Owners of medium-sized gardens want the lawn kept short without walking behind a machine, and without burying a boundary wire. They need a battery-powered robotic lawn mower that finds its own way, also under trees and at dusk, and returns to its dock by itself. Children and pets share the garden, so it must stop when lifted, when it runs into something, or when anyone hits a stop control on top.

It lives outdoors all season and is hosed down. We are a garden-machine maker with our own lines, tooling and repair shops. Blades, battery and wheels must come off with hand tools. The charging dock exists already: the mower backs into it and meets two sprung contacts.

| Need | Target or limit |
|---|---|
| Volume | 100,000 a year |
| Lawn | 1,000 m² in two days of 10 hours, charging included |
| Cutting width | at least 180 mm |
| Cutting height | adjustable from 25 mm or lower to 50 mm or higher |
| Slope | climbs 40% |
| Size, length x width x height | at most 720 x 470 x 310 mm |
| Mass | at most 13 kg |
| Supply | 18 V; 45 W on average; 0.8 h of mowing per charge |
| Water | IPX6 |
| Safety | EN 50636-2-107; blades at rest within 2 s |
| Dock | contacts 56 mm apart, 95 mm above the lawn; 21 V, 3 A |
| Cost | at most €280 ex works |

The designer's answer:

**What the lawn asks for**

I start with energy. 45 W for 0.8 h is 36 Wh. Five 18650 cells in series give 18 V and, at 2.5 Ah, 45 Wh, so a run uses 80% of the pack. With a 199 mm cut at 0.43 m/s the mower covers 246 m² per charge. If overlap and turning each cost a fifth, 157 m² remain, or seven charges. At about an hour on the dock each, that makes roughly 13 of the 20 hours allowed.

The slope sizes the drive. At 11.7 kg the weight is 115 N. A 40% climb takes 43 N, and I add 11 N for rolling on grass. On two wheels of 102 mm radius that is 2.7 N m each. A 25 W gear motor rated at 3.5 N m, with 7 N m peak, covers it at 40 rpm.

**Finding the way**

Satellite positioning fades under trees and a camera fades at dusk, so I take a lidar. It stands on the nose, tilted 22° forward. Seen from its dome, the body behind rises by about 12°, so the tilt lifts the rear half of the scan over it and lowers the front half toward the lawn.

**Wheels, casters and disc in one footprint**

Four driven wheels would climb better but need two more gear motors, which the cost aim rules out. Two driven rear wheels also steer, and two casters carry the nose. Gear motors in the wheels would each need their own sealed housing: a unit is 110 mm long and the tread only 40 mm wide. I lay both in line inside the body, where the hub caps still end at 419 mm overall width.

The disc sits 190 mm ahead of the axle. A swivelling caster passes the blade circle by almost 30 mm, and the blade tips stay about 100 mm inside the side skirts. The price is an uncut strip of about 110 mm along a wall.

**The cutter and its height**

A belt drive would lower the stack over the disc, but the height limit doesn't demand it. A 60 W motor drives the disc directly: 0.23 N m at 2,500 rpm. Three thin blades swing on shoulder screws and fold back from a stone. Each weighs about 2.5 g and pulls on its pivot with only 14 N (0.0025 kg x 0.082 m x 262² /s²).

A motor for the cutting height would be convenient, but cost decides for a knob. The cutting motor stands in a cup that slides in a guide tube. Two lugs on the cup rest on helical ramps in an acetal sleeve, and the knob turns the sleeve through 144° for 40 mm of height, with nine click positions. The cup can ride up over a bump. The ramps are too steep to hold by friction: the cutter's estimated 11 N turns the sleeve with 0.18 N m. A sprung ball at 24 mm radius presses with 16 N into a 90° dimple and holds about 0.38 N m.

**One dry room**

Sealing the outer shell would mean sealing its seams, vents and controls. I seal an inner room instead: a tub in PP-GF30 under a deck in PC-ABS, with 16 screws round a foam gasket squeezed by 31%. The shell then only sheds rain and sun. An EPDM bellows closes the moving cutter, and O-rings close the motor mounts, knob and casters. Lidar, charging and rain-sensor leads pass four glands. The stop, lift and bump sensors are Hall switches that feel magnets through closed walls, so they need no holes.

**The wheel end**

A die-cast A380 mount holds two 6001 bearings and a lip seal. Two thirds of the weight, 38 N a wheel, and a peak pull of 69 N combine to 79 N. This acts 37 mm outside the inner bearing, and the bearings are only 8 mm apart, so the outer one sees about 365 N. On a 40% cross slope the lawn also pushes sideways, with up to 28 N on one wheel, 102 mm below the axle, which adds up to 360 N. The sum stays well below a 6001's static rating of about 2.4 kN; a hard sideways knock is to be tested. A press fit would send its force through the gearbox, so the inner rings slide onto an 11.97 mm journal and are bonded.

Peak torque on the shaft's two small flats gives about 65 MPa, which would make plastic creep. A sintered steel hub takes it and passes it to the PP-GF30 wheel core through a hexagon. A TPE tread with staggered lugs is moulded over the core.

The hub cap over the wheel nut snaps in with two hooks. Square catches would hold it until it broke, so they slope at 45° and let go. A notch in the wheel cover, 6 mm wide and 1.2 mm deep, lets a screwdriver under the cap's rim. Each hook is 1.1 mm thick and bends 0.44 mm over a length of 6.1 mm. That strains it by 2% (1.5 x 1.1 x 0.44 / 6.1²), and ASA yields at about 3%. The sum leaves out the sharp corner at the hook's root, which still needs a radius.

**Touch, lift and stop**

The bumper floats on four posts with 12 mm of travel. Two springs push back with 15 N at rest and 62 N at the end, and the switches act at 3 mm, or 27 N. At full speed the mower carries 1.07 J; the springs take 0.46 J, which leaves 0.61 J to the braked wheels. Over the 9 mm left after the switches act, that is 68 N from wheels that carry 77 N, a grip of nearly 0.9, which even dry grass doesn't give.

Each caster drops 8 mm when lifted, pushed by a 2.1 N spring. Both down brake the blade. The stop cap has a magnet on each side of its middle, and either sensor brakes all three motors in hardware.

**Making 100,000 a year**

This volume pays for injection tools, so nearly every large piece is moulded, with draft, even walls and thread-forming screws in cored bosses. The shell, the top panel and most trims are ASA for sunlight. The lid is PC for its thin hinge lugs, and bumper, fascia and rear skirt are PP for knocks. Metal stays where heat, current, bearings, strength or a cutting edge call for it, as in three kinds of die casting, a turned disc hub, headed pins and stamped blades.

**Assembly and repair**

Drives, casters, cutter and main board are fitted to the open tub. The deck is built up on the bench, held 150 mm high while its leads are plugged in, and screwed down. Fascia, rear skirt and shell follow, then battery, bumper and disc from below, and the wheels last. The cable loops let a repairer raise the deck with all leads inside still plugged in. The battery lies behind six hatch screws, each blade on one screw, and each wheel on one nut under a snapped cap. The bonded bearings need a puller, which I accept for a repair shop.

**Check against the brief**

- Lawn: met on paper, about 13 of 20 hours; the losses are to be tested.
- Cutting width: met, 199 mm.
- Cutting height: the travel meets it, 20 to 60 mm. At the lowest cut the bellows pulls up with an estimated 5 N, about half the cutter's weight, so settling is to be tested.
- Slope: torque met, 2.7 of 3.5 N m. Grip on wet grass is to be tested.
- Size: met, 643 x 419 x 279 mm. Mass: met, 11.7 kg.
- Supply: 18 V met. The pack covers 45 W for 0.8 h; the average draw is to be tested.
- Stopping: a lift by the nose brakes the blade and the stop control brakes everything. The lift circuit leaves the wheels turning, so the controller must be programmed to halt them as well. A lift by the tail alone keeps the casters loaded, so their switches miss it: there the need is missed. Knocks are felt only from ahead, because the bumper slides fore and aft; square from the side or in reverse this need is missed, and the lidar can't make up for it: behind, its scan rises over the body and misses anything low. Before release, the mower must also sense a lift at the tail and contact at its sides and rear, and stop for either; the push of the dock's sprung contacts must not count as a knock. What gives way there and moves a sensor is still to be worked out: the drives are screwed to the tub and the shell to the deck, so neither yields.
- IPX6, EN 50636-2-107 and the 2 s blade stop: to be tested.
- A season outdoors: not shown. The PC lid and the PP trims need UV-stabilised grades, still to be chosen and weathered.
- Finding the way and the dock, and the output of 100,000 a year: to be tested.
- Dock: place met; the contacts are 56 mm apart and present a flat from 84 to 108 mm above the lawn. Charging at 21 V and 3 A is to be tested.
- Hand tools: met for blades, battery and wheels. A screwdriver levers off the hub cap, but that its hooks survive repeated removal isn't shown: their roots must be rounded, then this and the cap's hold are to be tested.
- Cost: not costed. Parts, tooling and labour must be added up against the €280 before release. Two driven wheels, the hand-set height and direct blade drive serve it.

The model doesn't have the sensing for a lift at the tail and for contact at the sides and rear yet.

Three weak spots remain. With the battery behind the axle the nose is light, and a climb takes more weight off it. A caster that carries less than its spring's 2.1 N drops, so false lift signals need testing. At full speed the braked wheels won't absorb their share of a knock, least of all on slippery grass, and the bumper will reach its end stops. Before release, either the mower must slow to below 0.28 m/s near obstacles, where the springs alone can take the knock, or the bumper needs more travel. The blade motor has no heat sink and relies on the controller to limit its heat; a full charge of mowing on a hot day must show whether that leaves it enough power.

design.py (build123d, millimetres) builds the pieces and their assembly, and ends with product, the parts list, where each made piece names the folder of its shop programs. Its other words: bodies: what moves as one, the first standing still; joins: how the copies of a body hold; joints: a tree, each at 0 in the pose drawn; holds_by: the pair that keeps a setting, or hand, or load; stops: copies that meet at the end of a range; followers: pushed along until they touch; rolls: how it runs on the floor; springs: their two ends; cables: drawn only; order: each copy with the way it comes from, and how far; show: about six seconds of the product at work; along: threaded on before the wire is fixed; yearly: how many are made in a year; spec: the ratings, loads, sizes and flows of such a product; drives: what moves each axis; tools: tool points with their payload. Part 1 of 4:

FILE: design.py
"""X runs from the nose (minus) to the tail and is 0 at the drive axle; z is 0 on the lawn."""

import functools
import math

from build123d import *


# ---------------------------------------------------------------- sizes
DRAFT = 0.6  # least draft of mouldings, degrees
BIG_PILOT, BIG_CLEAR, BIG_BOSS = 3.3, 4.6, 8.6  # for 4.2 mm thread-forming screws
SMALL_PILOT, SMALL_CLEAR, SMALL_BOSS = 2.3, 3.3, 6.4  # for 2.9 mm thread-forming screws
MAGNET_D, MAGNET_H = 6, 3
BOARD_T = 1.6

# Shell. The net's rows run from nose to tail, each from the crown down the side: the poles of a smooth skin.
SHELL_WALL = 3.6
SHELL_NET = (
    ((-458, 0, 80), (-457, 50, 80), (-451, 100, 80), (-434, 137, 80), (-409, 163, 80), (-386, 175, 80), (-365, 181, 80), (-345, 185, 80)),
    ((-457, 0, 150), (-455, 50, 150), (-449, 100, 150), (-431, 134, 150), (-407, 158, 146), (-385, 168, 133), (-358, 177, 110), (-335, 185, 80)),
    ((-454, 0, 165), (-452, 50, 165), (-446, 98, 165), (-428, 129, 166), (-403, 152, 166), (-378, 164, 151), (-349, 175, 120), (-323, 186, 80)),
    ((-425, 0, 179), (-424, 50, 178), (-421, 98, 177), (-406, 129, 177), (-389, 151, 176), (-365, 163, 159), (-337, 175, 126), (-310, 186, 80)),
    ((-365, 0, 206), (-365, 55, 205), (-364, 105, 201), (-360, 134, 196), (-351, 154, 189), (-335, 163, 169), (-312, 175, 133), (-290, 187, 80)),
    ((-295, 0, 229), (-295, 55, 228), (-295, 108, 224), (-294, 137, 219), (-291, 157, 209), (-283, 165, 179), (-270, 176, 138), (-258, 188, 80)),
    ((-220, 0, 247), (-220, 55, 246), (-220, 110, 242), (-220, 139, 238), (-220, 159, 226), (-218, 166, 191), (-214, 177, 142), (-210, 189, 80)),
    ((-160, 0, 257), (-160, 55, 256), (-160, 110, 253), (-159, 139, 250), (-156, 159, 237), (-155, 166, 197), (-163, 177, 144), (-168, 190, 80)),
    ((-120, 0, 261), (-120, 55, 260), (-120, 110, 256), (-114, 139, 252), (-108, 157, 239), (-110, 165, 200), (-134, 177, 147), (-148, 191, 80)),
    ((-88, 0, 263), (-88, 55, 262), (-88, 110, 259), (-84, 140, 254), (-80, 168, 238), (-90, 200, 223), (-121, 203, 150), (-130, 206, 80)),
    ((-45, 0, 265), (-45, 55, 264), (-45, 110, 261), (-45, 141, 257), (-48, 177, 245), (-58, 204, 230), (-85, 207, 160), (-95, 210, 80)),
    ((15, 0, 266), (15, 55, 265), (15, 108, 263), (15, 141, 259), (15, 176, 247), (15, 204, 228), (15, 207, 160), (15, 210, 80)),
    ((75, 0, 266), (75, 52, 265), (72, 104, 263), (70, 140, 260), (69, 171, 248), (71, 202, 214), (78, 206, 155), (80, 209, 80)),
    ((122, 0, 263), (121, 50, 262), (118, 100, 260), (112, 135, 258), (108, 164, 244), (105, 192, 203), (104, 201, 150), (103, 206, 80)),
    ((149, 0, 257), (147, 48, 255), (142, 96, 252), (138, 128, 249), (131, 153, 231), (123, 176, 192), (120, 192, 145), (117, 200, 80)),
    ((164, 0, 206), (163, 48, 205), (159, 96, 204), (152, 129, 200), (144, 153, 185), (135, 174, 160), (129, 187, 125), (126, 195, 80)),
    ((175, 0, 80), (174, 48, 80), (170, 96, 80), (162, 130, 80), (153, 154, 80), (144, 173, 80), (137, 184, 80), (133, 190, 80)),
)
WHEEL_R, ARCH_R = 102, 112
AXLE_Z = WHEEL_R
NOSE_Z, SILL_Z, TAIL_Z = 157, 96, 112  # the shell's lower edge
SHELL_EDGE = ((-520, NOSE_Z, 0), (-397, NOSE_Z, 16), (-348, SILL_Z, 6), (-118, SILL_Z, 6), (-106, TAIL_Z, 0), (230, TAIL_Z, 0))  # x, z, radius
OPENING = ((-304, 0, 1200), (-301, 89, 24), (-232, 123, 150), (-110, 125, 1200), (74, 111, 36), (85, 0, 600))  # half outlines are x, y, radius
OPENING_BEVEL = 4
SHELL_POSTS = ((-318, 148, 178), (-200, 150, 204), (96, 150, 224))  # x, y and the height of the screw boss's foot
SCOOP = ((-144, 119, 2), (-130, 120, 3), (-122, 149, 90), (-102, 191, 90), (-71, 217, 6), (-76, 230, 10), (-99, 237, 11), (-118, 206, 60), (-134, 160, 150))  # x, z, radius
SCOOP_LAP, SCOOP_FRAME, SCOOP_PROUD, SCOOP_DEPTH, SCOOP_WALL, SCOOP_DRAFT = 1.6, 3.2, 2, 2, 2, 1.2
SCOOP_BROW, BROW_PROUD = ((-103, 244), (-89, 228, 10), (-86, 212, 2), (-62, 215), (-62, 244)), 0.7  # the plain facet over the mesh
MESH_PITCH, MESH_HOLE = 4.2, 2.8
# The rain pins stand under the open sky, on the floor of a niche in the tail that drains to the rear
RAIN_PINS, RAIN_Z, RAIN_D, RAIN_FLOOR, RAIN_NICHE, RAIN_PLUG = (151, 5), 222, 3, 5, (146.5, 26), (6.4, 17, 16)
LIDAR_AT, LIDAR_TILT = (-361, 0, 205), 22
COLLAR_R, DOME_R, DOME_H, BEZEL = 27.5, 20, 22, (11.6, 13, 0.5)  # the bezel round the dome's top: radii and depth
COLLAR_RING, COLLAR_RING_Z = (38, 1.5), 7.9  # the collar pushes on over an O-ring in the lidar's neck
LIDAR_SIDE, LIDAR_TOP, LIDAR_FOOT, LIDAR_HOLES = 65, -7, -35, 48  # the body under the shell, along its axis

# Lid, hinge strip and top panel share one faceted crown: x, height of the middle, of the crease and of the edge.
CROWN = ((-310, 217, 215, 205), (-260, 235, 232, 222), (-210, 248, 245, 233), (-160, 258, 255, 242), (-110, 266, 263, 246), (-60, 271, 267, 248),
         (-10, 269, 266, 247), (40, 261, 258, 243), (90, 246, 243, 232))
CREASE_Y, CROWN_Y, COVER_WALL, SEAM = 80, 130, 3, 1
LID = ((-284, 0, 1500), (-282, 79, 28), (-230, 119, 130), (-147, 123, 2), (-141, 0, 1200))
LID_HINGE, LID_OPENS, LID_GAP = (-277, 220.5), 80, 3.6  # x and z of the pins
HINGE_Y, DECK_LUG_W, LID_LUG_W, LUG_PITCH, HINGE_D = 34, 5, 4, 4.5, 4  # a fork of the lid round each lug of the deck
HEEL = ((0.6, -11.5), (4.6, -10.6), (4.6, 0))  # from the pins, with the lid open, where it meets the deck's stops
LID_FIN = ((-206, 248), (-196, 255), (-162, 257.5), (-162, 255.5), (-204, 246.5))  # x, z
LID_REST = (-154, 110)
STRIP_SINK, STRIP_END, STRIP_PITCH, STRIP_GROOVE, STRIP_CORNER = 2, -248, 6.4, 1.6, 8
STRIP_POST = (-294, 56)
FINGER_Y, FINGER_TOP, FINGER_FOOT = 68, (-127, 264), (-143, 253)
PANEL_RIB_Y, PANEL_RIB_Z = 23, 258
PANEL_POSTS, PANEL_POST_Z = ((-112, 72), (34, 72)), 240
STOP_X, STOP_SIZE, STOP_R, STOP_TOP, STOP_TRAVEL = -39, (49, 88), 12, 279, 6
# The cap may rock in its well, and lands on a rib beside each magnet before its rim does: wherever it is pressed, one magnet goes down over 5 mm, and 4.6 switch
STOP_FLOOR, STOP_POST_Y, STOP_MAGNET_Y, STOP_WALL, STOP_RIM_AIR, STOP_WELL_DRAFT = 249, 32.5, 19.5, 2.5, 3, 3

# Bumper with its skirts, nose fascia and rear skirt: rows from the bottom up, each from the middle round the side.
TRIM_WALL = 3
BUMPER_NET = (
    ((-467, 0, 40), (-463, 70, 40), (-457, 116, 40), (-437, 151, 40), (-401, 176, 40), (-350, 190, 40), (-280, 197, 40), (-190, 201, 40), (-100, 203, 40)),
    ((-466, 0, 52), (-463, 70, 52), (-457, 116, 52), (-437, 151, 52), (-401, 175, 52), (-350, 189, 52), (-280, 196, 52), (-190, 200, 52), (-100, 202, 52)),
    ((-464, 0, 61), (-461, 70, 61), (-455, 115, 61), (-435, 150, 61), (-399, 174, 61), (-350, 188, 61), (-280, 194, 61), (-190, 198, 61), (-100, 201, 61)),
    ((-445, 0, 74), (-443, 70, 74), (-436, 113, 74), (-420, 146, 74), (-390, 169, 74), (-350, 184, 74), (-280, 190, 74), (-190, 193, 74), (-100, 199, 74)),
    ((-427, 0, 89), (-425, 70, 89), (-418, 110, 89), (-405, 140, 89), (-381, 162, 89), (-349, 179, 89), (-280, 185, 89), (-190, 187, 89), (-100, 197, 89)),
    ((-414, 0, 104), (-412, 70, 104), (-406, 107, 104), (-394, 134, 104), (-374, 156, 104), (-348, 174, 104), (-280, 180, 104), (-190, 181, 104), (-100, 195, 104)),
)
BUMPER_Z, BUMPER_TOP, BUMPER_END, BUMPER_TRAVEL = 48, 95, -116, 12
BUMPER_PAD, PAD_RISE = ((-457, 0, 600), (-455, 54, 20), (-420, 85, 10), (-395, 85, 0), (-395, 0, 0)), 1.2  # the raised field that carries the ribs
BUMPER_RIB_Y, BUMPER_RIB = 27, ((-447, 72.5), (-424, 94.6), (-421, 92), (-443, 71))  # x, z
BUMPER_WINDOW = ((-301, 0, 0), (-301, 56, 8), (-405, 56, 6), (-401, 108, 30), (-372, 152, 40), (-335, 169, 60), (-166, 173, 6), (-166, 108, 6), (-80, 108, 0), (-80, 0, 0))
BUMPER_POSTS, BUMPER_POST_D = ((-374, 42), (-140, 122)), 9
BUMPER_MAGNET = (-310, 28)
BUMPER_SPRING_X, BUMPER_SPRING_Y, BUMPER_SPRING = -372, 16, dict(wire=1.2, outer=11, active_coils=10, free_length=39, fitted_length=35)
FASCIA_NET = (
    ((-415, 0, 86), (-413, 66, 86), (-406, 108, 86), (-393, 137, 86), (-373, 158, 86), (-350, 174, 86), (-335, 179, 86)),
    ((-431, 0, 102), (-429, 66, 102), (-421, 110, 102), (-405, 140, 102), (-380, 160, 102), (-351, 175, 102), (-335, 180, 102)),
    ((-445, 0, 128), (-443, 66, 128), (-434, 112, 128), (-413, 142, 128), (-383, 163, 128), (-353, 177, 128), (-335, 182, 128)),
    ((-454, 0, 166), (-451, 66, 166), (-441, 113, 166), (-417, 143, 166), (-385, 166, 166), (-355, 179, 166), (-335, 184, 166)),
)
FASCIA_SEAM, FASCIA_SLOT = 0.8, (48, 4)  # the slot's half width and depth
FASCIA_WINDOW = ((-406, 0, 0), (-406, 60, 4), (-373, 60, 6), (-373, 77, 6), (-402, 77, 4), (-398, 112, 30), (-370, 150, 40), (-320, 170, 0), (-320, 0, 0))
FASCIA_POST = (-381, 68)
FIN, FIN_Z, FIN_T = ((-454, 85, 1), (-444, 134, 6), (-405, 131, 2), (-405, 85, 2)), 153.5, 3
FIN_SCREWS = ((-418, 95), (-413, 119))
FIN_ROOT = ((-446, 66, 0), (-454, 82, 2), (-454, 84.5, 0), (-445, 84.5, 0))
SKIRT_NET = tuple(tuple((x - inset, y - inset * y / 200, z) for x, y in ((174, 0), (173, 48), (168, 94), (159, 130), (147, 157), (134, 177), (119, 192), (100, 206)))
                  for z, inset in ((70, -1), (93, 1), (116, 3)))
SKIRT_Z, SKIRT_TOP, SKIRT_END = 80, 110, 108
SKIRT_WINDOW = ((90, 0, 0), (90, 138, 0), (122, 138, 6), (140, 106, 20), (140, 0, 0))
SKIRT_POSTS = ((150, 72), (120, 150))
CONTACT_Y, CONTACT_X, CONTACT_W, CONTACT_T, CONTACT_BEND, CONTACT_DROP, CONTACT_HOLES = 28, 176, 16, 1, 1.5, 26, (149, 159)
TERMINAL = (5.6, 0.8, 3.8, 11)  # a ring terminal that passes a gland's bore: ring, thickness, barrel and reach
# A screw and an ISO 4032 M3 nut clamp terminal and contact, metal on metal; a pocket in the skirt keeps the nut from turning
TERMINAL_NUT, NUT_POCKET, NUT_BOSS = (5.5, 2.4), (5.7, 2.5), (10.6, 1.5)  # width and height

# Tub and deck, the sealed room
TUB = ((-392, 0, 0), (-392, 136, 28), (134, 136, 30), (134, 0, 0))  # at the rim
TUB_WALL, TUB_DRAFT = 3.5, 1
RIM_Z, FLOOR_Z, SUMP_Z, SUMP_X = 150, 108, 62, -72  # the rim's top; undersides of the front floor and of the motor sump
FLANGE_Z, EAR_Z, GROOVE_Z, GROOVE, RIM_RIB = 143.5, 147, 147.8, (-1.5, 3.5), 2  # the groove's sides, from the wall's outside
GASKET_W, GASKET_H, GASKET_SHOULDER = 4.6, 3.2, 1.8  # closed-cell foam, squeezed by 31%
CABLE_Y, CABLE_Z, CROSS_RIBS = 116, 134, (-266, -114)
RIM_SCREWS = ((-404, 48), (-350, 148), (-262, 148), (-160, 148), (-66, 148), (80, 148), (146, 106), (146, 46))
DECK_WALL, DECK_FLOOR, HUMP, COAMING_FROM = 3, 208, 4.6, -258  # HUMP: how far the hump's foot stands outside the top opening
PEDESTAL, PEDESTAL_Z = (64, 70), 235.5
GLANDS, VENT_AT = ((-321, 68), (113, -20), (113, 20), (113, -92)), (113, -60)  # for the leads of lidar, charge contacts and rain pins
SPIGOT, SPIGOT_LEAD, SCUPPER_Y, SCUPPER_W = 6.5, 1.5, 46, 6
SERVICE_LIFT = 150  # how far the deck can be raised with all its leads plugged in
BRACKET_SCREWS, BRACKET_Y, BRACKET_WALL = ((-370, 43), (-328, 43)), 35, 3
BAY, BAY_Z = ((43, 0, 0), (43, 50, 4), (117, 50, 4), (117, 0, 0)), 92
HATCH_SCREWS, HATCH_EAR, HATCH_T, HATCH_GAP, BAY_HOLE = ((32.5, 30), (80, 60.5), (127.5, 30)), 6.5, 3, 2.1, (104, 38)
PACK, PAD, HATCH_SEAL = (73, 99, 26), (40, 56, 6), (0.5, 5.5, 3)  # the foam seal: its edges outside the bay, and its thickness
PACK_SOCKET = 8
MAIN_BOARD, MAIN_AT, MAIN_HOLES = (130, 180), (8, 0, 138), (58, 83)
MODULE, MODULE_AT, MODULE_HOLES, MODULE_LIFT = (40, 55), (38, 0), (16.5, 24), 12  # on the main board
SPREADER_T, SPREADER_DROP, SPREADER_FINS = 3, 7, (-62, -55, -48, 27, 34, 41, 48, 55, 62)  # it lies under the main board
BRIDGE_X, THERMAL_PAD, PAD_SEAT = -36, (12, 64, 2), -1.6
SINK, SINK_FINS = (26, 36, 18), 7
# Each Hall switch feels its magnet's north pole through a thin wall and its own board: on under 6 mm, off beyond 8.8 mm or 5 mm aside
HALL_BOARD, HALL_HOLES, HALL_POST, HALL_WALL, HALL_AIR, HALL_LEAD = (42, 18), 17, 6, 1.6, 0.7, 2
STOP_MAGNET_Z = PEDESTAL_Z - DECK_WALL + HALL_WALL + HALL_AIR + STOP_TRAVEL
BUMPER_MAGNET_TOP = FLOOR_Z + TUB_WALL + HALL_POST - HALL_WALL - HALL_AIR
KEY_AT, KEY_BOARD, KEY_HOLES, KEY_PITCH, KEY_D, KEYS = (-190, -80), (84, 44), (20, 14), 17, 13, 4
KEY_MAT, KEY_POST, KEY_SQUEEZE = (72, 21), 6, 1
KEY_SWITCH_H, KEY_AIR = 5, 0.2  # PTS647 switches, 5 mm high, which click after 0.25 mm
DISPLAY_AT, DISPLAY = (-190, 72), (40, 54, 5)
# Sockets on the main board: x, y and the way that each mouth faces (90 is +y; None is up)
SOCKETS = {"blade motor": (-65, 0, 180), "left motor": (-65, -24, 180), "right motor": (-65, 24, 180), "battery": (65, 48, 0), "charge": (65, 0, 0),
           "left lift": (-40, -90, 270), "right lift": (-40, 90, 90), "left bump": (-26, -90, 270), "right bump": (-26, 90, 90), "left stop": (0, -72, None), "right stop": (0, 72, None),
           "keypad": (16, -82, None), "display": (16, 82, None), "rain": (65, -62, 0), "module": (38, -46, None)}
HALL_SOCKET, KEY_SOCKET = (8, -9), (0, -22)

# Drive; these heights are measured outward from the middle of the mower
MOTOR_D, MOTOR_FACE, GEARBOX_L, MOTOR_L, MOTOR_PCD = 56, 140, 54, 56, 44
SOCKET_R, SOCKET_FACE, MOUNT_T, MOUNT_SCREWS = 30, 146, 3.5, (35, 22)
SHAFT_D, SHAFT_COLLAR, SHAFT_SEAT, SHAFT_AF, SHAFT_STEP, SHAFT_END = 12, 15, 10, 8.2, 190, 203.5
BEARING_AT, BEARING, SEAL_AT, SEAL, MOUNT_END = 143, (12, 28, 8), 161, (12, 22, 7), 168.4  # 6001 bearings and a DIN 3760 seal
JOURNAL_PLAY = 0.03  # beyond its collar the shaft is ground to 12 f7, so the bearings slide on and no force enters the gearbox
# The nut clamps a steel hub against the shaft's shoulder; the wheel's core is moulded round the hub's hexagon
HUB, HUB_NECK, HUB_HEX, HUB_AF, HUB_PLAY = (169, 191), 15, (174, 186), 19, 0.06
CORE_HUB, CORE_HUB_R, WEB = (170.5, 189), 13.5, (182, 185.5)
TREAD, TREAD_MID, RIM_R, TREAD_R, FACE_R = (164, 204), 184, 82.5, 87, 78
LUGS, LUG_ROOT, LUG_TIP = 12, 8.5, 4.5
SPOKES, SPOKE_W, SPOKE_RIBS, SPOKE_SCREW_R = 5, 22, 6, 48
DISH, DISH_WALL, HUB_CAP_R, HUB_CAP_TOP = 192, 2.2, 13, 209.5
CAP_BORE_R, CAP_CATCH, CAP_HOOK_W, CAP_NOTCH = 11.5, 202.5, 4, (6, 1.2)  # the notch's width and depth

# Cutter; these heights are measured up from the blades
DISC_X, CUT_Z, CUT_TRAVEL, CUT_STEP = -190, 40, 20, 5
BLADE, BLADE_R, BLADE_TAIL, BLADE_BEVEL, BLADE_PIVOT = (35, 18, 0.6), 75, 10.5, 20, 6
DISC_R, DISC_Z, DISC_SEAT, DISC_PCD = 85, 1, 10, 28
INSERT = (5.6, 6.4)  # M4 heat-set insert: the hole that it is melted into, and its length
HUB_FLANGE, HUB_BODY, HUB_PILOT, HUB_SET_Z = (40, 15), (18, 23), (14, 7.5), 17.6  # diameter and height
SPINDLE_D, SPINDLE_FLAT, SPINDLE_END = 8, 3.5, 11
SHIELD_R, SHIELD_Z, SHIELD_WALL, SHIELD_SCREW_R, SHIELD_SEAL = 108, 17, 3, 32, (47, 5)
CUP_R, CUP_Z, CUP_TOP, CUP_WALL = 37.2, 24, 130, 3
BLADE_MOTOR, BLADE_MOTOR_PCD, MOTOR_SEAL, MOTOR_SEAL_DEPTH = (54, 66), 36, (44, 1.5), 1.15
LIMITER = (4.5, 6)  # metal sleeves in the cup's floor bear the clamp of the motor's screws
LUG_W, LUG_Z, LUG_R = 4.4, 118, 47.5
TUBE_R, TUBE_OUT, TUBE_Z = 38.6, 42.6, (100, 190)  # heights from the lawn, as are those of sleeve, yoke and knob
SLEEVE_R, SLEEVE_TOP, KNOB_TURN = (42.9, 46.9), 204, 72
# The cutter's weight turns the loose sleeve to its ramps' low end, 3 degrees from the knob's lowest click; the slots' mouths gather the yoke from 5 degrees
YOKE_Z, YOKE_T, YOKE_W, YOKE_PLAY, YOKE_LEAD, SLOT_FLARE = 195.5, 3.5, 7, 0.3, 1, 3.5
KNOB_R, KNOB_TOP, STEM_D, STEM_AF, DETENT_R, BALL_D = 32, 232, 10, 7.5, 24, 6
DETENT_W, KNOB_STOP_H, RAMP_SPARE = 11, 6, 3  # the ramps run on 3 degrees past the knob's stops
DETENT_SPRING = dict(wire=0.8, outer=5.8, active_coils=9, free_length=22.5, fitted_length=17.4)
STOP_SPRING = dict(wire=0.8, outer=12, active_coils=7, free_length=38, fitted_length=27.5)
CUFF, BELLOWS_R, BELLOWS_WALL, FOLD_WALL, BELLOWS_FOLDS = 8, 60, 1.2, 0.85, 3  # EPDM of 60 Shore A, in folds so deep that the cutter's weight draws them out to the lowest cut

# Casters
CASTER_AT, CASTER_R, CASTER_W, TRAIL, CASTER_DROP = (-352, 110), 40, 30, 26, 8
FORK_GAP, FORK_WALL, FORK_CROWN, CASTER_AXLE = 16, 4, 88, 8
CASTER_STEM, STEM_SEAT, TOWER_D, TOWER_FOOT, TOWER_TOP, BUSH = 9.9, 9.82, 18, 120.5, 125, (10, 12, 15, 18)
CAP_TOP = 141.5
# A spring pushes each caster down, so that it drops when dirty too, but yields to the light nose on the steepest climb; a skirt under the tub keeps clippings from spring and bush
CASTER_SPRING, CASTER_SKIRT = dict(wire=1.2, outer=25, active_coils=6, free_length=25.5, fitted_length=16), (13.6, 16.2, 94)

# Bought standoffs and cable glands
HEXAGON_STANDOFF_M = 3  # thread, major diameter
HEXAGON_STANDOFF_L = 12  # length
HEXAGON_STANDOFF_AF = 5.5  # width across flats
HEXAGON_STANDOFF_DEPTH = 6.0  # thread depth from each end; half of L where it runs right through
CABLE_GLAND_D = 12  # entry thread, major diameter
CABLE_GLAND_TL = 8  # length of the entry thread, from the hexagon
CABLE_GLAND_RING = 1  # sealing ring under the hexagon, squeezed
CABLE_GLAND_S = 15  # spanner size of body and dome nut
CABLE_GLAND_H = 21  # height above the panel, tightened
CABLE_GLAND_HEX = 5.0  # top of the body's hexagon above the panel
CABLE_GLAND_NECK = 12.4  # neck inside the dome nut
CABLE_GLAND_SEAL = 9.8  # outside of the seal
CABLE_GLAND_CMAX = 7  # thickest cable
CABLE_GLAND_NS = 18  # spanner size of the locknut
CABLE_GLAND_NT = 5  # thickness of the locknut
CABLE_GLAND_PANEL = 2  # panel between sealing ring and locknut, as drawn

# ---------------------------------------------------------------- shapes that many pieces use
SIDE = Plane.XZ  # sketches of x and z; its normal points to -y


def slope(degrees):
    return math.tan(math.radians(degrees))


def polar(r, degrees):
    return r * math.cos(math.radians(degrees)), r * math.sin(math.radians(degrees))


def paired(points):
    """Each point and its twin on the other side."""
    return [(x, side * y, *rest) for x, y, *rest in points for side in (1, -1)]


def whole(half):
    """A half outline and its mirror image; square corners on the middle line drop out."""
    both = [*half, *((x, -y, r) for x, y, r in half[::-1] if y)]
    return [c for c in both if c[1] or c[2]]


def oblong(length, width, r, x=0.0, y=0.0):
    return [(x + a * length / 2, y + b * width / 2, r) for a, b in ((-1, -1), (1, -1), (1, 1), (-1, 1))]


def outline(corners, z=0.0, grow=0.0):
    """A closed wire through rounded corners (x, y, radius), moved outward by grow."""
    points = [Vector(c[0], c[1], z) for c in corners]
    way = math.copysign(1, sum(a.cross(b).Z for a, b in zip(points, points[1:] + points[:1])))
    bends = []
    for k, (p, corner) in enumerate(zip(points, corners)):
        a, b = (p - points[k - 1]).normalized(), (points[(k + 1) % len(points)] - p).normalized()
        turn = math.atan2(a.cross(b).Z, a.dot(b)) * way
        p += Vector(a.Y + b.Y, -a.X - b.X) * (way * grow / (1 + a.dot(b)))
        reach = max(corner[2] + math.copysign(1, turn) * grow, 0.3) * math.tan(abs(turn) / 2) if corner[2:] and corner[2] else 0
        bends.append((p - a * reach, a, p + b * reach, reach))
    edges = []
    for (start, heading, end, reach), following in zip(bends, bends[1:] + bends[:1]):
        edges += ([Edge.make_tangent_arc(start, heading, end)] if reach else []) + [Edge.make_line(end, following[0])]
    return Wire(edges)


def slab(corners, z0, z1, grow=0.0, draft=0.0, on=Plane.XY):
    """An outline at z0, grown by grow, that runs to z1 and narrows on its way by the draft."""
    if not draft:
        return on * Solid.extrude(Face(outline(corners, z0, grow)), (0, 0, z1 - z0))
    return on * Solid.make_loft([outline(corners, z0, grow), outline(corners, z1, grow - abs(z1 - z0) * slope(draft))], ruled=True)


def peg(x, y, z0, z1, d, draft=DRAFT, on=Plane.XY):
    """A boss or hole of diameter d at z0 that narrows toward z1 by the draft."""
    base, height = Plane((x, y, z0), x_dir=(0.6, 0.8, 0), z_dir=(0, 0, z1 - z0)), abs(z1 - z0)
    return on * (Solid.make_cone(d / 2, d / 2 - height * slope(draft), height, base) if draft else Solid.make_cylinder(d / 2, height, base))


def block(x0, x1, y0, y1, z0, z1):
    return Solid.make_box(abs(x1 - x0), abs(y1 - y0), abs(z1 - z0), Plane((min(x0, x1), min(y0, y1), min(z0, z1))))


def turned(profile, x=0.0, y=0.0):
    """A profile of (r, z) or (r, z, corner radius) revolved about an upright axis."""
    return Pos(x, y) * Rot(Z=53) * Solid.revolve(SIDE * Face(outline(profile)), 360, Axis.Z)


def along(poles, t):
    """The point at t on the uniform cubic B-spline of these poles, which ends in the first and the last, and its heading there."""
    padded = [poles[0] * 2 - poles[1], *poles, poles[-1] * 2 - poles[-2]]
    k = min(int(t), len(poles) - 2)
    s = t - k
    weights = ((1 - s) ** 3, 3 * s**3 - 6 * s**2 + 4, -3 * s**3 + 3 * s**2 + 3 * s + 1, s**3), (-3 * (1 - s) ** 2, 9 * s**2 - 12 * s, -9 * s**2 + 6 * s + 3, 3 * s**2)
    return [sum((p * (w / 6) for p, w in zip(padded[k:], row)), Vector()) for row in weights]


@functools.cache
def spots(net, steps):
    """Rows of points on the skin of a net, each with the outward normal."""
    columns = list(zip(*([Vector(x, -y, z) for x, y, z in row[:0:-1]] + [Vector(p) for p in row] for row in net)))
    rows = []
    for i in range((len(net) - 1) * steps + 1):
        poles, rates = zip(*(along(column, i / steps) for column in columns))
        rows.append([(p, along(rates, t)[0].cross(heading).normalized()) for t in (j / 2 for j in range(2 * len(columns) - 1)) for p, heading in [along(poles, t)]])
    (p, normal), middle = rows[len(rows) // 2][len(columns) - 1], Vector(DISC_X, 0, AXLE_Z)
    way = math.copysign(1, normal.dot(p - middle))
    return [[(p, n * way) for p, n in row] for row in rows]


@functools.cache
def skin(net, grow=0.0):
    """The solid under the skin of a net, moved outward by grow."""
    rows, sections = spots(net, 3), []
    for row in rows:
        level = lambda k: row is rows[0] or row is rows[-1] or k in (0, len(row) - 1)  # the skin's borders keep their height
        points = [p + (Vector(n.X, n.Y) if level(k) else n) * grow for k, (p, n) in enumerate(row)]
        sections.append(Wire([Edge.make_spline(points, parameters=list(range(len(points)))), Edge.make_line(points[-1], points[0])]))
    return Solid.make_loft(sections)


def height(solid, x, y):
    """How high the solid's top lies there."""
    return max(p.Z for p, _ in solid.find_intersection_points(Axis((x, y, 0), (0, 0, 1))))


@functools.cache
def crown(drop=0.0):
    """The solid under the crown of lid and top panel, lowered by drop."""
    sections = []
    for x, middle, crease, edge in CROWN:
        at = lambda y, z: Vector(x, y, z - drop)
        facet = lambda side: (at(side * CREASE_Y, crease), at(side * (CREASE_Y + CROWN_Y) / 2, (crease + edge) / 2 + 1), at(side * CROWN_Y, edge))
        sections.append(Wire([Edge.make_three_point_arc(*facet(-1)[::-1]), Edge.make_three_point_arc(at(-CREASE_Y, crease), at(0, middle), at(CREASE_Y, crease)),
                              Edge.make_three_point_arc(*facet(1)), Edge.make_line(at(CROWN_Y, edge), at(CROWN_Y, 150)),
                              Edge.make_line(at(CROWN_Y, 150), at(-CROWN_Y, 150)), Edge.make_line(at(-CROWN_Y, 150), at(-CROWN_Y, edge))]))
    return Solid.make_loft(sections)


def under_edge(grow=0.0):
    """All that lies below the shell's lower edge, wheel arches aside."""
    return slab([*SHELL_EDGE, (SHELL_EDGE[-1][0], 0, 0), (SHELL_EDGE[0][0], 0, 0)], -260, 260, grow, on=SIDE)


def arches(grow=0.0):
    return peg(0, AXLE_Z, -260, 260, 2 * (ARCH_R + grow), 0, on=SIDE).rotate(Axis((0, 0, AXLE_Z), (0, 1, 0)), 143)


def scoop_prism(grow, draft=-DRAFT):
    """The scoop's outline driven through the shell's left side."""
    return slab(SCOOP, 135, 215, grow, draft, on=SIDE)


def lidar_place():
    return Pos(LIDAR_AT) * Rot(Y=-LIDAR_TILT)


# ---------------------------------------------------------------- shell and covers
def opening_cutter():
    """The top opening, with a bevel that follows the shell."""
    edge, flare = ((slab(whole(OPENING), 190, 290, grow) & skin(SHELL_NET)).faces().sort_by(Axis.Z)[-1].outer_wire() for grow in (0, OPENING_BEVEL + 1))
    spokes = [(p, flare.closest_points(p)[0]) for p in (edge.position_at(k / 96) for k in range(96))]
    rings = zip(*([(p.X, p.Y, 190), (p.X, p.Y, p.Z - 2.1), (q.X, q.Y, q.Z + 0.6), (q.X, q.Y, 290)] for p, q in spokes))
    return Solid.make_loft([Wire([Edge.make_spline(list(ring), periodic=True, parameters=list(range(97)))]) for ring in rings], ruled=True)


def shell_bosses():
    """Screw bosses under the shell: x, y, foot, diameter and pilot hole"""
    return [(*p, BIG_BOSS, BIG_PILOT) for p in paired(SHELL_POSTS)] + [(*p, FIN_Z + FIN_T, SMALL_BOSS, SMALL_PILOT) for p in paired(FIN_SCREWS)]


def rain_niche(grow=0.0):
    return slab(oblong(30, RAIN_NICHE[1], 3, RAIN_NICHE[0] + 15), RAIN_Z - grow * RAIN_FLOOR / SHELL_WALL, 262, grow, -1)


def make_shell():
    inside, window = skin(SHELL_NET, -SHELL_WALL), scoop_prism(-SCOOP_LAP - 0.5)
    with BuildPart() as shell:
        add(skin(SHELL_NET))
        add(under_edge(), mode=Mode.SUBTRACT)
        add(arches(), mode=Mode.SUBTRACT)
        add(inside, mode=Mode.SUBTRACT)
        add([opening_cutter(), window, window.mirror(Plane.XZ)], mode=Mode.SUBTRACT)
        add(lidar_place() * turned([(0, -8), (COLLAR_R - 3.5, -8), (COLLAR_R + 8.5, 4), (0, 4)]), mode=Mode.SUBTRACT)
        add([peg(x, y, z, 290, d, -DRAFT) & skin(SHELL_NET, -SHELL_WALL / 2) for x, y, z, d, _ in shell_bosses()])
        add([peg(x, y, z, height(inside, x, y) - 0.3, pilot) for x, y, z, _, pilot in shell_bosses()], mode=Mode.SUBTRACT)
        add(rain_niche(SHELL_WALL) & skin(SHELL_NET, -SHELL_WALL / 2))
        add([rain_niche(), *(peg(x, y, RAIN_Z - RAIN_FLOOR, RAIN_Z, RAIN_D - 0.06, 0) for x, y in paired([RAIN_PINS]))], mode=Mode.SUBTRACT)
    return shell.part


def mesh_holes():
    field, brow = Face(outline(SCOOP, grow=-SCOOP_FRAME - MESH_HOLE / 2 - 0.7)), Face(outline(SCOOP_BROW, grow=MESH_HOLE / 2 + 1))
    box, rise = field.bounding_box(), MESH_PITCH * math.sqrt(3) / 2
    grid = [(box.min.X + (i + j % 2 / 2) * MESH_PITCH, box.min.Y + 0.5 + j * rise) for i in range(int(box.size.X / MESH_PITCH) + 1) for j in range(int(box.size.Y / rise) + 1)]
    floor = skin(SHELL_NET, -SCOOP_DEPTH - SCOOP_WALL / 2)
    out = lambda x, z: max(p.Y for p, _ in floor.find_intersection_points(Axis((x, 0, z), (0, 1, 0))))
    return [peg(x, z, y - 10, y + 10, MESH_HOLE - 0.5, -SCOOP_DRAFT, on=SIDE) for x, z in grid if field.is_inside((x, z, 0)) and not brow.is_inside((x, z, 0)) for y in [out(x, z)]]


@functools.cache
def make_left_scoop():
    with BuildPart() as scoop:
        add((scoop_prism(-SCOOP_LAP - 1.4, -SCOOP_DRAFT) & skin(SHELL_NET, SCOOP_PROUD / 2)) - skin(SHELL_NET, -SCOOP_DEPTH - SCOOP_WALL))
        add((scoop_prism(0.5, DRAFT) & skin(SHELL_NET, SCOOP_PROUD)) - skin(SHELL_NET, 0.1))
        brow = slab(SCOOP_BROW, 135, 215, 1.3, SCOOP_DRAFT, on=SIDE) & skin(SHELL_NET, BROW_PROUD)
        add(scoop_prism(-SCOOP_FRAME - 1.3, -SCOOP_DRAFT) - brow - skin(SHELL_NET, -SCOOP_DEPTH), mode=Mode.SUBTRACT)
        add(mesh_holes(), mode=Mode.SUBTRACT)
    return scoop.part


def make_right_scoop():
    with BuildPart() as scoop:
        add(make_left_scoop())
        mirror(about=Plane.XZ, mode=Mode.REPLACE)
    return scoop.part


def lid_lug():
    """The outline of a hinge lug with its heel, from the plate's front edge round to its rear."""
    heel = [Vector(corner).rotate(Axis.Z, -LID_OPENS) for corner in HEEL]
    return [(LID_HINGE[0] + x, LID_HINGE[1] + z) for x, z in [(-5.6, 5.2), *((p.X, p.Y) for p in heel), (5, -3.4), (17, 12.5)]]


def lid_lug_ys():
    return [side * HINGE_Y + shift for side in (1, -1) for shift in (LUG_PITCH, -LUG_PITCH)]


def make_lid():
    with BuildPart() as lid:
        add(slab(whole(LID), 200, 280) & crown())
        add(crown(COVER_WALL), mode=Mode.SUBTRACT)
        add(slab(LID_FIN, -2, 2, on=SIDE) & slab(oblong(60, 3.8, 0, -184), 244, 260, draft=2))
        add([slab(lid_lug(), -60, 60, on=SIDE) & slab(oblong(60, LID_LUG_W, 0, LID_HINGE[0], y), 234, 210, draft=DRAFT) for y in lid_lug_ys()])
        add(peg(*LID_HINGE, -60, 60, HINGE_D + 0.25, 0, on=SIDE), mode=Mode.SUBTRACT)
        add([peg(x, y, lid_rest_z(), height(crown(1.5), x, y), 3, -DRAFT) for x, y in paired([LID_REST])])
    return lid.part


def lid_rest_z():
    return round(height(crown(COVER_WALL), *LID_REST)) - 4


def strip_groove(y):
    front, rear = (-306, -272) if abs(y) < CREASE_Y else (-298, STRIP_END + 2)
    floor = [(x, height(crown(STRIP_SINK + 0.7), x, abs(y))) for x in (front, rear)]
    return slab([*floor, (rear, 240), (front, 240)], -y - STRIP_GROOVE / 2, -y + STRIP_GROOVE / 2, on=SIDE)


def make_hinge_strip():
    with BuildPart() as strip:
        add(slab(whole(OPENING), 200, 240, -SEAM) & block(-320, STRIP_END, -130, 130, 200, 240))
        add(slab(whole([LID[0], (*LID[1][:2], STRIP_CORNER), *LID[2:]]), 190, 250, LID_GAP), mode=Mode.SUBTRACT)
        add(crown(STRIP_SINK), mode=Mode.INTERSECT)
        add(crown(STRIP_SINK + COVER_WALL), mode=Mode.SUBTRACT)
        posts = paired([STRIP_POST])
        add([peg(x, y, DECK_FLOOR, height(crown(STRIP_SINK + 1.8), x, y), SMALL_BOSS, -DRAFT) for x, y in posts])
        add([peg(x, y, DECK_FLOOR, height(crown(STRIP_SINK + COVER_WALL), x, y), SMALL_PILOT) for x, y in posts], mode=Mode.SUBTRACT)
        add([strip_groove(k * STRIP_PITCH) for k in range(-16, 17)], mode=Mode.SUBTRACT)
    return strip.part


def finger_ramp(grow=0.0):
    """The room for a finger under the lid's rear edge."""
    (x0, z0), (x1, z1) = FINGER_FOOT, FINGER_TOP
    rise = (z1 - z0) / (x1 - x0)
    return slab([(x0 - 6, z0 - 6 * rise), (x1 + 8, z1 + 8 * rise), (x0 - 6, z1 + 8 * rise)], -80, 80, grow, on=SIDE) & slab(oblong(90, 2 * FINGER_Y, 0, x0), z1 + 12, z0 - 14, grow, 2)


def stop_outline():
    return oblong(*STOP_SIZE, STOP_R, STOP_X)


def make_top_panel():
    well = STOP_FLOOR - STOP_WALL
    with BuildPart() as panel:
        add(slab(whole(OPENING), 220, 280, -SEAM) & block(LID[3][0] - 2, 100, -130, 130, 220, 280))
        add(slab(whole(LID), 210, 290, SEAM).moved(Pos(0.1, 0)), mode=Mode.SUBTRACT)
        add(block(-160, LID[3][0] + 1, -130, 130, 210, 290), mode=Mode.SUBTRACT)
        add(crown(), mode=Mode.INTERSECT)
        add(crown(COVER_WALL) - finger_ramp(COVER_WALL) - slab(stop_outline(), well, 280, 0.5 + STOP_WALL, -STOP_WELL_DRAFT), mode=Mode.SUBTRACT)
        add([finger_ramp(), slab(stop_outline(), STOP_FLOOR, 285, 0.6, -STOP_WELL_DRAFT), slab(stop_outline(), 265, 274, 0.9, -28)], mode=Mode.SUBTRACT)
        for y in (PANEL_RIB_Y, -PANEL_RIB_Y):  # ribs that bridge the gutter at the rear
            add(slab(oblong(32, 4, 1, 65, y), PANEL_RIB_Z, 240, draft=-DRAFT) - crown(COVER_WALL / 2))
        for x, y in paired(PANEL_POSTS):
            add(peg(x, y, PANEL_POST_Z, 280, BIG_BOSS, -DRAFT) & crown(COVER_WALL / 2))
            add(peg(x, y, PANEL_POST_Z, height(crown(COVER_WALL), x, y), BIG_PILOT), mode=Mode.SUBTRACT)
        add([peg(STOP_X, side * y, well, STOP_FLOOR, d, 0) for y, d in ((STOP_POST_Y, BIG_BOSS + 0.4), (STOP_MAGNET_Y, 10.6)) for side in (1, -1)], mode=Mode.SUBTRACT)
    return panel.part


def make_stop_cap():
    ceiling, magnet_z, landing = STOP_TOP - STOP_WALL, STOP_MAGNET_Z, STOP_FLOOR + STOP_TRAVEL
    rim = landing + STOP_RIM_AIR
    with BuildPart() as cap:
        add(slab(stop_outline(), rim, STOP_TOP, 0.2, 1))
        fillet(cap.edges().group_by(Axis.Z)[-1], 5)
        room = slab(stop_outline(), rim, ceiling, 0.2 - STOP_WALL, 1)
        add(room.fillet(5 - STOP_WALL, room.edges().group_by(Axis.Z)[-1]), mode=Mode.SUBTRACT)
        for side in (1, -1):  # guide posts and magnet posts
            add([peg(STOP_X, side * STOP_POST_Y, STOP_FLOOR - STOP_WALL, ceiling, BIG_BOSS - 0.4, -DRAFT), peg(STOP_X, side * STOP_MAGNET_Y, magnet_z, ceiling, 9, -DRAFT)])
            add([slab(oblong(14, 1.6, 0, STOP_X, side * STOP_MAGNET_Y), landing, ceiling, draft=-DRAFT), peg(STOP_X, side * STOP_MAGNET_Y, landing, ceiling, 9.6, -DRAFT)])
            add([peg(STOP_X, side * STOP_POST_Y, STOP_FLOOR - STOP_WALL, ceiling, BIG_PILOT), peg(STOP_X, side * STOP_MAGNET_Y, magnet_z, ceiling, MAGNET_D - 1),
                 peg(STOP_X, side * STOP_MAGNET_Y, magnet_z, magnet_z + MAGNET_H, MAGNET_D + 0.1, 0)], mode=Mode.SUBTRACT)
    return cap.part


def make_lidar_collar():
    with BuildPart() as collar:
        add(turned([(DOME_R + 3.5, LIDAR_TOP), (COLLAR_R - 1.6, LIDAR_TOP), (COLLAR_R - 1.6, LIDAR_TOP + 1.5), (COLLAR_R, -1), (COLLAR_R - 0.6, 4, 2), (DOME_R + 0.2, 9.5), (DOME_R + 0.2, 6.5), (DOME_R + 3.2, 3)]))
    return collar.part


def make_bumper():  # the woven pattern of its face is a grain in the mould
    deck, spring_z = BUMPER_TOP - TRIM_WALL, BUMPER_TOP + BUMPER_SPRING["outer"]
    with BuildPart() as bumper:
        add(skin(BUMPER_NET) & block(-500, BUMPER_END, -220, 220, BUMPER_Z, BUMPER_TOP))
        add(skin(BUMPER_NET, PAD_RISE) & slab(whole(BUMPER_PAD), BUMPER_Z + 8, BUMPER_TOP, draft=2))
        add(skin(BUMPER_NET, -TRIM_WALL) & block(-500, BUMPER_END + 5, -220, 220, BUMPER_Z - 3, deck), mode=Mode.SUBTRACT)
        add(slab(whole(BUMPER_WINDOW), deck - 1, BUMPER_TOP + 1), mode=Mode.SUBTRACT)
        add([slab(BUMPER_RIB, y - 1.2, y + 1.2, on=SIDE) for y in (BUMPER_RIB_Y, -BUMPER_RIB_Y)])
        with BuildSketch(Plane.XY.offset(deck)):  # slots whose ends stop the travel
            with Locations([(x - BUMPER_TRAVEL / 2, y) for x, y in paired(BUMPER_POSTS)]):
                SlotCenterToCenter(BUMPER_TRAVEL - 0.5, BUMPER_POST_D + 0.5)
        extrude(amount=TRIM_WALL, mode=Mode.SUBTRACT)
        for y in (BUMPER_SPRING_Y, -BUMPER_SPRING_Y):  # spring channels
            add(slab(oblong(42, 16.4, 1, BUMPER_SPRING_X + 18.4, y), BUMPER_TOP, spring_z, draft=DRAFT))
            add(slab(oblong(50, 11.6, 0, BUMPER_SPRING_X + 25, y), BUMPER_TOP, spring_z + 1, draft=-DRAFT), mode=Mode.SUBTRACT)
        for x, y in paired([BUMPER_MAGNET]):  # the roof of the tub's channel keeps each magnet in its pocket
            add(peg(x, y, BUMPER_MAGNET_TOP, BUMPER_TOP, 9.4, -DRAFT))
            add([peg(x, y, BUMPER_MAGNET_TOP, BUMPER_TOP, MAGNET_D - 1), peg(x, y, BUMPER_MAGNET_TOP, BUMPER_MAGNET_TOP - MAGNET_H, MAGNET_D + 0.15, 0)], mode=Mode.SUBTRACT)
    return bumper.part


def make_nose_fascia():
    floor = SILL_Z + TRIM_WALL
    with BuildPart() as fascia:
        add(skin(FASCIA_NET) & block(-500, SHELL_EDGE[2][0] - 8, -220, 220, SILL_Z, 200))
        add(under_edge(-FASCIA_SEAM), mode=Mode.INTERSECT)
        add(skin(FASCIA_NET, -TRIM_WALL) & block(-500, -340, -220, 220, floor, 160), mode=Mode.SUBTRACT)
        add(slab(whole(FASCIA_WINDOW), SILL_Z - 1, floor + 0.5), mode=Mode.SUBTRACT)
        add(block(-470, -430, -FASCIA_SLOT[0], FASCIA_SLOT[0], NOSE_Z - FASCIA_SLOT[1], 170), mode=Mode.SUBTRACT)
        for side in (1, -1):
            add(slab([(x, side * y, r) for x, y, r in FIN], FIN_Z - 0.3, 170, 0.4), mode=Mode.SUBTRACT)
            add(slab([(x, side * y, r) for x, y, r in FIN_ROOT], NOSE_Z - FASCIA_SEAM, FIN_Z - 2, draft=2))
        add([peg(x, y, SILL_Z, floor, BIG_CLEAR, 0) for x, y in paired([FASCIA_POST])], mode=Mode.SUBTRACT)
    return fascia.part


def make_nose_fin():
    with BuildPart() as fin:
        add(slab(FIN, 0, FIN_T))
        with Locations(*FIN_SCREWS):
            Hole(SMALL_CLEAR / 2)
    return fin.part


def make_rear_skirt():
    shelf = SKIRT_TOP - TRIM_WALL
    with BuildPart() as skirt:
        add(skin(SKIRT_NET) & block(SKIRT_END, 200, -220, 220, SKIRT_Z, SKIRT_TOP))
        add(skin(SKIRT_NET, -TRIM_WALL) & block(SKIRT_END - 4, 200, -220, 220, SKIRT_Z - 3, shelf), mode=Mode.SUBTRACT)
        add(slab(whole(SKIRT_WINDOW), shelf - 1, SKIRT_TOP + 1), mode=Mode.SUBTRACT)
        add([peg(x, y, shelf, SKIRT_TOP, BIG_CLEAR, 0) for x, y in paired(SKIRT_POSTS)], mode=Mode.SUBTRACT)
        for x, y in paired([(CONTACT_HOLES[0], CONTACT_Y)]):
            add(peg(x, y, shelf, shelf - NUT_BOSS[1], NUT_BOSS[0]))
            pocket = [(x + u, y + v) for u, v in bolt_circle(NUT_POCKET[0] * 2 / math.sqrt(3), 6, 0)]
            add([slab(pocket, SKIRT_TOP - NUT_POCKET[1], SKIRT_TOP, draft=-3), peg(x, y, shelf - NUT_BOSS[1], SKIRT_TOP, SMALL_CLEAR, 0)], mode=Mode.SUBTRACT)
        for x, y in paired([(CONTACT_HOLES[1], CONTACT_Y)]):
            add(peg(x, y, shelf, shelf - 7, SMALL_BOSS))
            add(peg(x, y, SKIRT_TOP, shelf - 7, SMALL_PILOT), mode=Mode.SUBTRACT)
    return skirt.part


# ---------------------------------------------------------------- drive wheels; z runs outward along the axle
def shaft_section(z0, z1, play=0.0, draft=0.0):
    """The wheel shaft where its two flats carry the torque."""
    return peg(0, 0, z0, z1, SHAFT_SEAT + play, draft) & slab(oblong(20, SHAFT_AF + play, 0), z0, z1, draft=draft)


def hub_hexagon(z0, z1):
    return slab([(*polar(HUB_AF / math.sqrt(3), a), 1) for a in range(0, 360, 60)], z0, z1)


def make_wheel_hub():
    with BuildPart() as hub:
        add([peg(0, 0, *HUB, HUB_NECK, 0), hub_hexagon(*HUB_HEX)])
        add(shaft_section(*HUB, HUB_PLAY), mode=Mode.SUBTRACT)  # the cone on the shaft leads it on
    return hub.part


def spoke_angles():
    return [180 + k * 360 / SPOKES for k in range(SPOKES)]


@functools.cache
def make_wheel_core():
    inner, outer = TREAD[0], TREAD[1] - 3
    with BuildPart() as core:
        add(turned([(0, CORE_HUB[0]), (CORE_HUB_R, CORE_HUB[0]), (CORE_HUB_R + 0.2, WEB[0]), (RIM_R - 3.5, WEB[0]), (RIM_R - 3.3, inner), (RIM_R - 0.25, inner), (RIM_R, TREAD_MID), (RIM_R - 0.2, outer),
                    (RIM_R - 3.3, outer), (RIM_R - 3.5, WEB[1]), (CORE_HUB_R + 0.2, WEB[1]), (CORE_HUB_R + 0.1, CORE_HUB[1]), (0, CORE_HUB[1])]))
        rib = slab(oblong(RIM_R - 10, 2.6, 0, RIM_R / 2 + 3), WEB[0], HUB[0] + 2, draft=DRAFT)
        add([Rot(Z=a + shift) * rib for a in spoke_angles() for shift in (-18, 18)])
        add([peg(0, 0, *HUB, HUB_NECK, 0), hub_hexagon(*HUB_HEX)], mode=Mode.SUBTRACT)
        with PolarLocations(SPOKE_SCREW_R, SPOKES, 180):
            Hole(SMALL_CLEAR / 2, 400)
    return core.part

def make_tread():
    foot, tip = TREAD_R - 2, math.sqrt(WHEEL_R**2 - (LUG_TIP / 2 - 1) ** 2)

    def lug(face):
        """A paddle from the parting line to one face, where its corner is cut back."""
        paddle = slab([(foot, -LUG_ROOT / 2 - 0.3), (tip, -LUG_TIP / 2, 1.2), (tip, LUG_TIP / 2, 1.2), (foot, LUG_ROOT / 2 + 0.3)], TREAD_MID, face, draft=1)
        return paddle - slab([(TREAD_R, face), (tip + 3, face), (tip + 3, face + math.copysign(5, TREAD_MID - face))], -9, 9, on=SIDE)

    with BuildPart() as tread:
        add(turned([(RIM_R - 1, TREAD[0]), (TREAD_R - 0.3, TREAD[0]), (TREAD_R, TREAD_MID), (TREAD_R - 0.3, TREAD[1]), (FACE_R + 1.2, TREAD[1]), (FACE_R + 1.2, TREAD[1] - 3), (RIM_R - 1, TREAD[1] - 3)]))
        add([Rot(Z=(k + 0.5) * 360 / LUGS) * lug(TREAD[1]) for k in range(LUGS)] + [Rot(Z=k * 360 / LUGS) * lug(TREAD[0]) for k in range(LUGS)])
        add(make_wheel_core(), mode=Mode.SUBTRACT)
    return tread.part


def spoke(inset=0.0):
    """One raised spoke of the wheel cover, lying along x."""
    ridge = [(10, DISH - 6), (10, DISH + 1 - inset), (32, TREAD[1] + 2.5 - inset, 12), (FACE_R + 3, TREAD[1] + 0.4 - inset), (FACE_R + 3, DISH - 6)]
    return slab(ridge, -20, 20, on=SIDE) & slab(oblong(90, SPOKE_W - 2 * inset, 0, 48), TREAD[1] + 4, DISH - 5, draft=-3)


def cover_body(inset=0.0):
    """The solid under the wheel cover's face."""
    rim, face, floor, foot = FACE_R + 1.5 + inset, TREAD[1] - inset, DISH - inset, DISH - 4 - inset
    ring = [] if inset else [(FACE_R - 0.2, face - 0.6), (FACE_R - 1.4, face + 0.5, 0.9), (FACE_R - 2.6, face - 0.6)]  # the raised trim ring
    dish = turned([(0, foot), (rim, foot), (rim, face - 0.6), *ring, (FACE_R - 3.5 + inset / 3, face - 0.6), (63 + inset / 2, face - 5.5), (59 + inset / 2, floor), (17.5 - inset, floor),
                   (15.5 - inset, HUB_CAP_TOP - 1.5 - inset), (0, HUB_CAP_TOP - 1.5 - inset)])
    return dish.fuse(*(Rot(Z=a) * spoke(inset) for a in spoke_angles()))


def make_wheel_cover():
    pitch = SPOKE_W / SPOKE_RIBS
    with BuildPart() as cover:
        add(cover_body() & peg(0, 0, DISH - 3, 220, 2 * (FACE_R + 0.8), 0))
        add(cover_body(DISH_WALL), mode=Mode.SUBTRACT)
        add(peg(0, 0, CAP_CATCH, HUB_CAP_TOP - 3, 2 * HUB_CAP_R + 3, 0))
        add(peg(0, 0, HUB_CAP_TOP, CAP_CATCH, 2 * CAP_BORE_R, -DRAFT), mode=Mode.SUBTRACT)
        add(slab(oblong(10, CAP_NOTCH[0], 0, 15), HUB_CAP_TOP, HUB_CAP_TOP - 1.5 - CAP_NOTCH[1], draft=DRAFT), mode=Mode.SUBTRACT)  # lets a screwdriver under the hub cap's rim
        add([peg(*polar(SPOKE_SCREW_R, a), WEB[1], TREAD[1] + 0.2, SMALL_BOSS, -DRAFT) for a in spoke_angles()])  # screw bosses
        add([peg(*polar(SPOKE_SCREW_R, a), WEB[1], TREAD[1] - 1, SMALL_PILOT) for a in spoke_angles()], mode=Mode.SUBTRACT)
        grooves = Compound([block(19, FACE_R - 4, y - 0.6, y + 0.6, DISH, 215) for y in ((k - SPOKE_RIBS / 2) * pitch for k in range(1, SPOKE_RIBS))]) - spoke(0.8)
        add([Rot(Z=a) * groove for a in spoke_angles() for groove in grooves.solids()], mode=Mode.SUBTRACT)
    return cover.part


def make_hub_cap():
    seat, spigot, arm, catch = HUB_CAP_TOP - 1.5, CAP_BORE_R - 0.1, CAP_BORE_R - 0.3, CAP_CATCH - 0.05
    # the catch slopes on both faces, so that the cap also comes off
    hook = [(arm - 1.1, seat), (arm - 0.9, catch - 2.2), (arm - 0.1, catch - 2.2), (arm + 0.6, catch - 0.8), (arm + 0.6, catch - 0.4), (arm, catch + 0.2), (arm, seat)]
    with BuildPart() as cap:
        add(turned([(spigot - 1.3, seat), (spigot - 1.2, seat - 2.6), (spigot - 0.4, seat - 2.6), (spigot, seat - 2), (spigot, seat)]))
        add(block(-CAP_HOOK_W, CAP_HOOK_W, -20, 20, catch, seat), mode=Mode.SUBTRACT)
        add(turned([(0, seat), (HUB_CAP_R, seat), (HUB_CAP_R, HUB_CAP_TOP, 0.8), (0, HUB_CAP_TOP)]))
        add([Rot(Z=a) * (slab(hook, -5, 5, on=Plane.YZ) & slab(oblong(CAP_HOOK_W, 40, 0), seat, catch - 3, draft=1)) for a in (0, 180)])  # two hooks
    return cap.part


def make_lidar():
    with BuildPart() as lidar:
        add(slab(oblong(LIDAR_SIDE, LIDAR_SIDE, 8), LIDAR_FOOT, LIDAR_TOP))
        groove = [(r, COLLAR_RING_Z + z) for r, z in ((DOME_R, -1), (COLLAR_RING[0] / 2, -1), (COLLAR_RING[0] / 2, 1), (DOME_R, 1))]
        add(turned([(0, LIDAR_TOP), (DOME_R, LIDAR_TOP), *groove, (DOME_R, DOME_H - 7, 14), (BEZEL[1] + 0.5, DOME_H - 0.8), (BEZEL[1], DOME_H), (BEZEL[0], DOME_H),
                    (BEZEL[0], DOME_H - BEZEL[2]), (0, DOME_H - BEZEL[2])]))
        with Locations(Plane.XY.offset(LIDAR_FOOT).reverse()), GridLocations(LIDAR_HOLES, LIDAR_HOLES, 2, 2):
            Hole(1.5, 7)
    return lidar.part


# ---------------------------------------------------------------- tub and deck
def ear(x, y, width, z0, z1):
    """A tab from the tub's rim out to a screw."""
    root = outline(whole(TUB), grow=GROOVE[1] + 0.5).closest_points(Vector(x, y))[0]
    reach = Vector(x, y) - root
    return Plane(root, x_dir=reach) * slab([(0, -width / 2), (reach.length + width / 2, -width / 2, width / 2 - 0.1), (reach.length + width / 2, width / 2, width / 2 - 0.1), (0, width / 2)], z0, z1, draft=DRAFT)


def tub_body(inset=0.0):
    """The tub's outside, or with an inset the room in it."""
    step = slab([(-450, FLOOR_Z), (SUMP_X, FLOOR_Z), (SUMP_X + 2, SUMP_Z - 5), (-450, SUMP_Z - 5)], -200, 200, inset, on=SIDE)
    return slab(whole(TUB), RIM_Z, SUMP_Z + inset, -inset, TUB_DRAFT) - step


def axle_plane(side):
    return Plane((0, 0, AXLE_Z), x_dir=(1, 0, 0), z_dir=(0, side, 0))


def corners_of(dx, dy, x=0.0, y=0.0):
    return [(x + a * dx, y + b * dy) for a in (-1, 1) for b in (-1, 1)]


def hall_holes(x, y, across=False):
    return [(x, y + reach) if across else (x + reach, y) for reach in (-HALL_HOLES, HALL_HOLES)]


def cable_fork(x, y, edge, z, d):
    """A rib that runs out to edge, with a slot at y whose floor carries a cable at z."""
    start = y - math.copysign(9, y)
    rib = slab(oblong(2.4, abs(edge - start), 0, x, (edge + start) / 2), FLOOR_Z + TUB_WALL, z + 9, draft=DRAFT)
    return rib - slab(oblong(6, d, 0, x, y), z - d / 2, z + 10, draft=-DRAFT)


def tower_pockets():
    """The foot of a caster tower is cored from below, between webs in line with its ribs."""
    roof = TOWER_FOOT - 3
    ring = peg(0, 0, FLOOR_Z, roof, TOWER_D + 5.4, 1) - peg(0, 0, FLOOR_Z, roof, TOWER_D - 0.4, -1)
    return ring.cut(*(Rot(Z=a) * slab(oblong(40, 1.8, 0), FLOOR_Z, roof, draft=-1) for a in range(0, 180, 45))).solids()
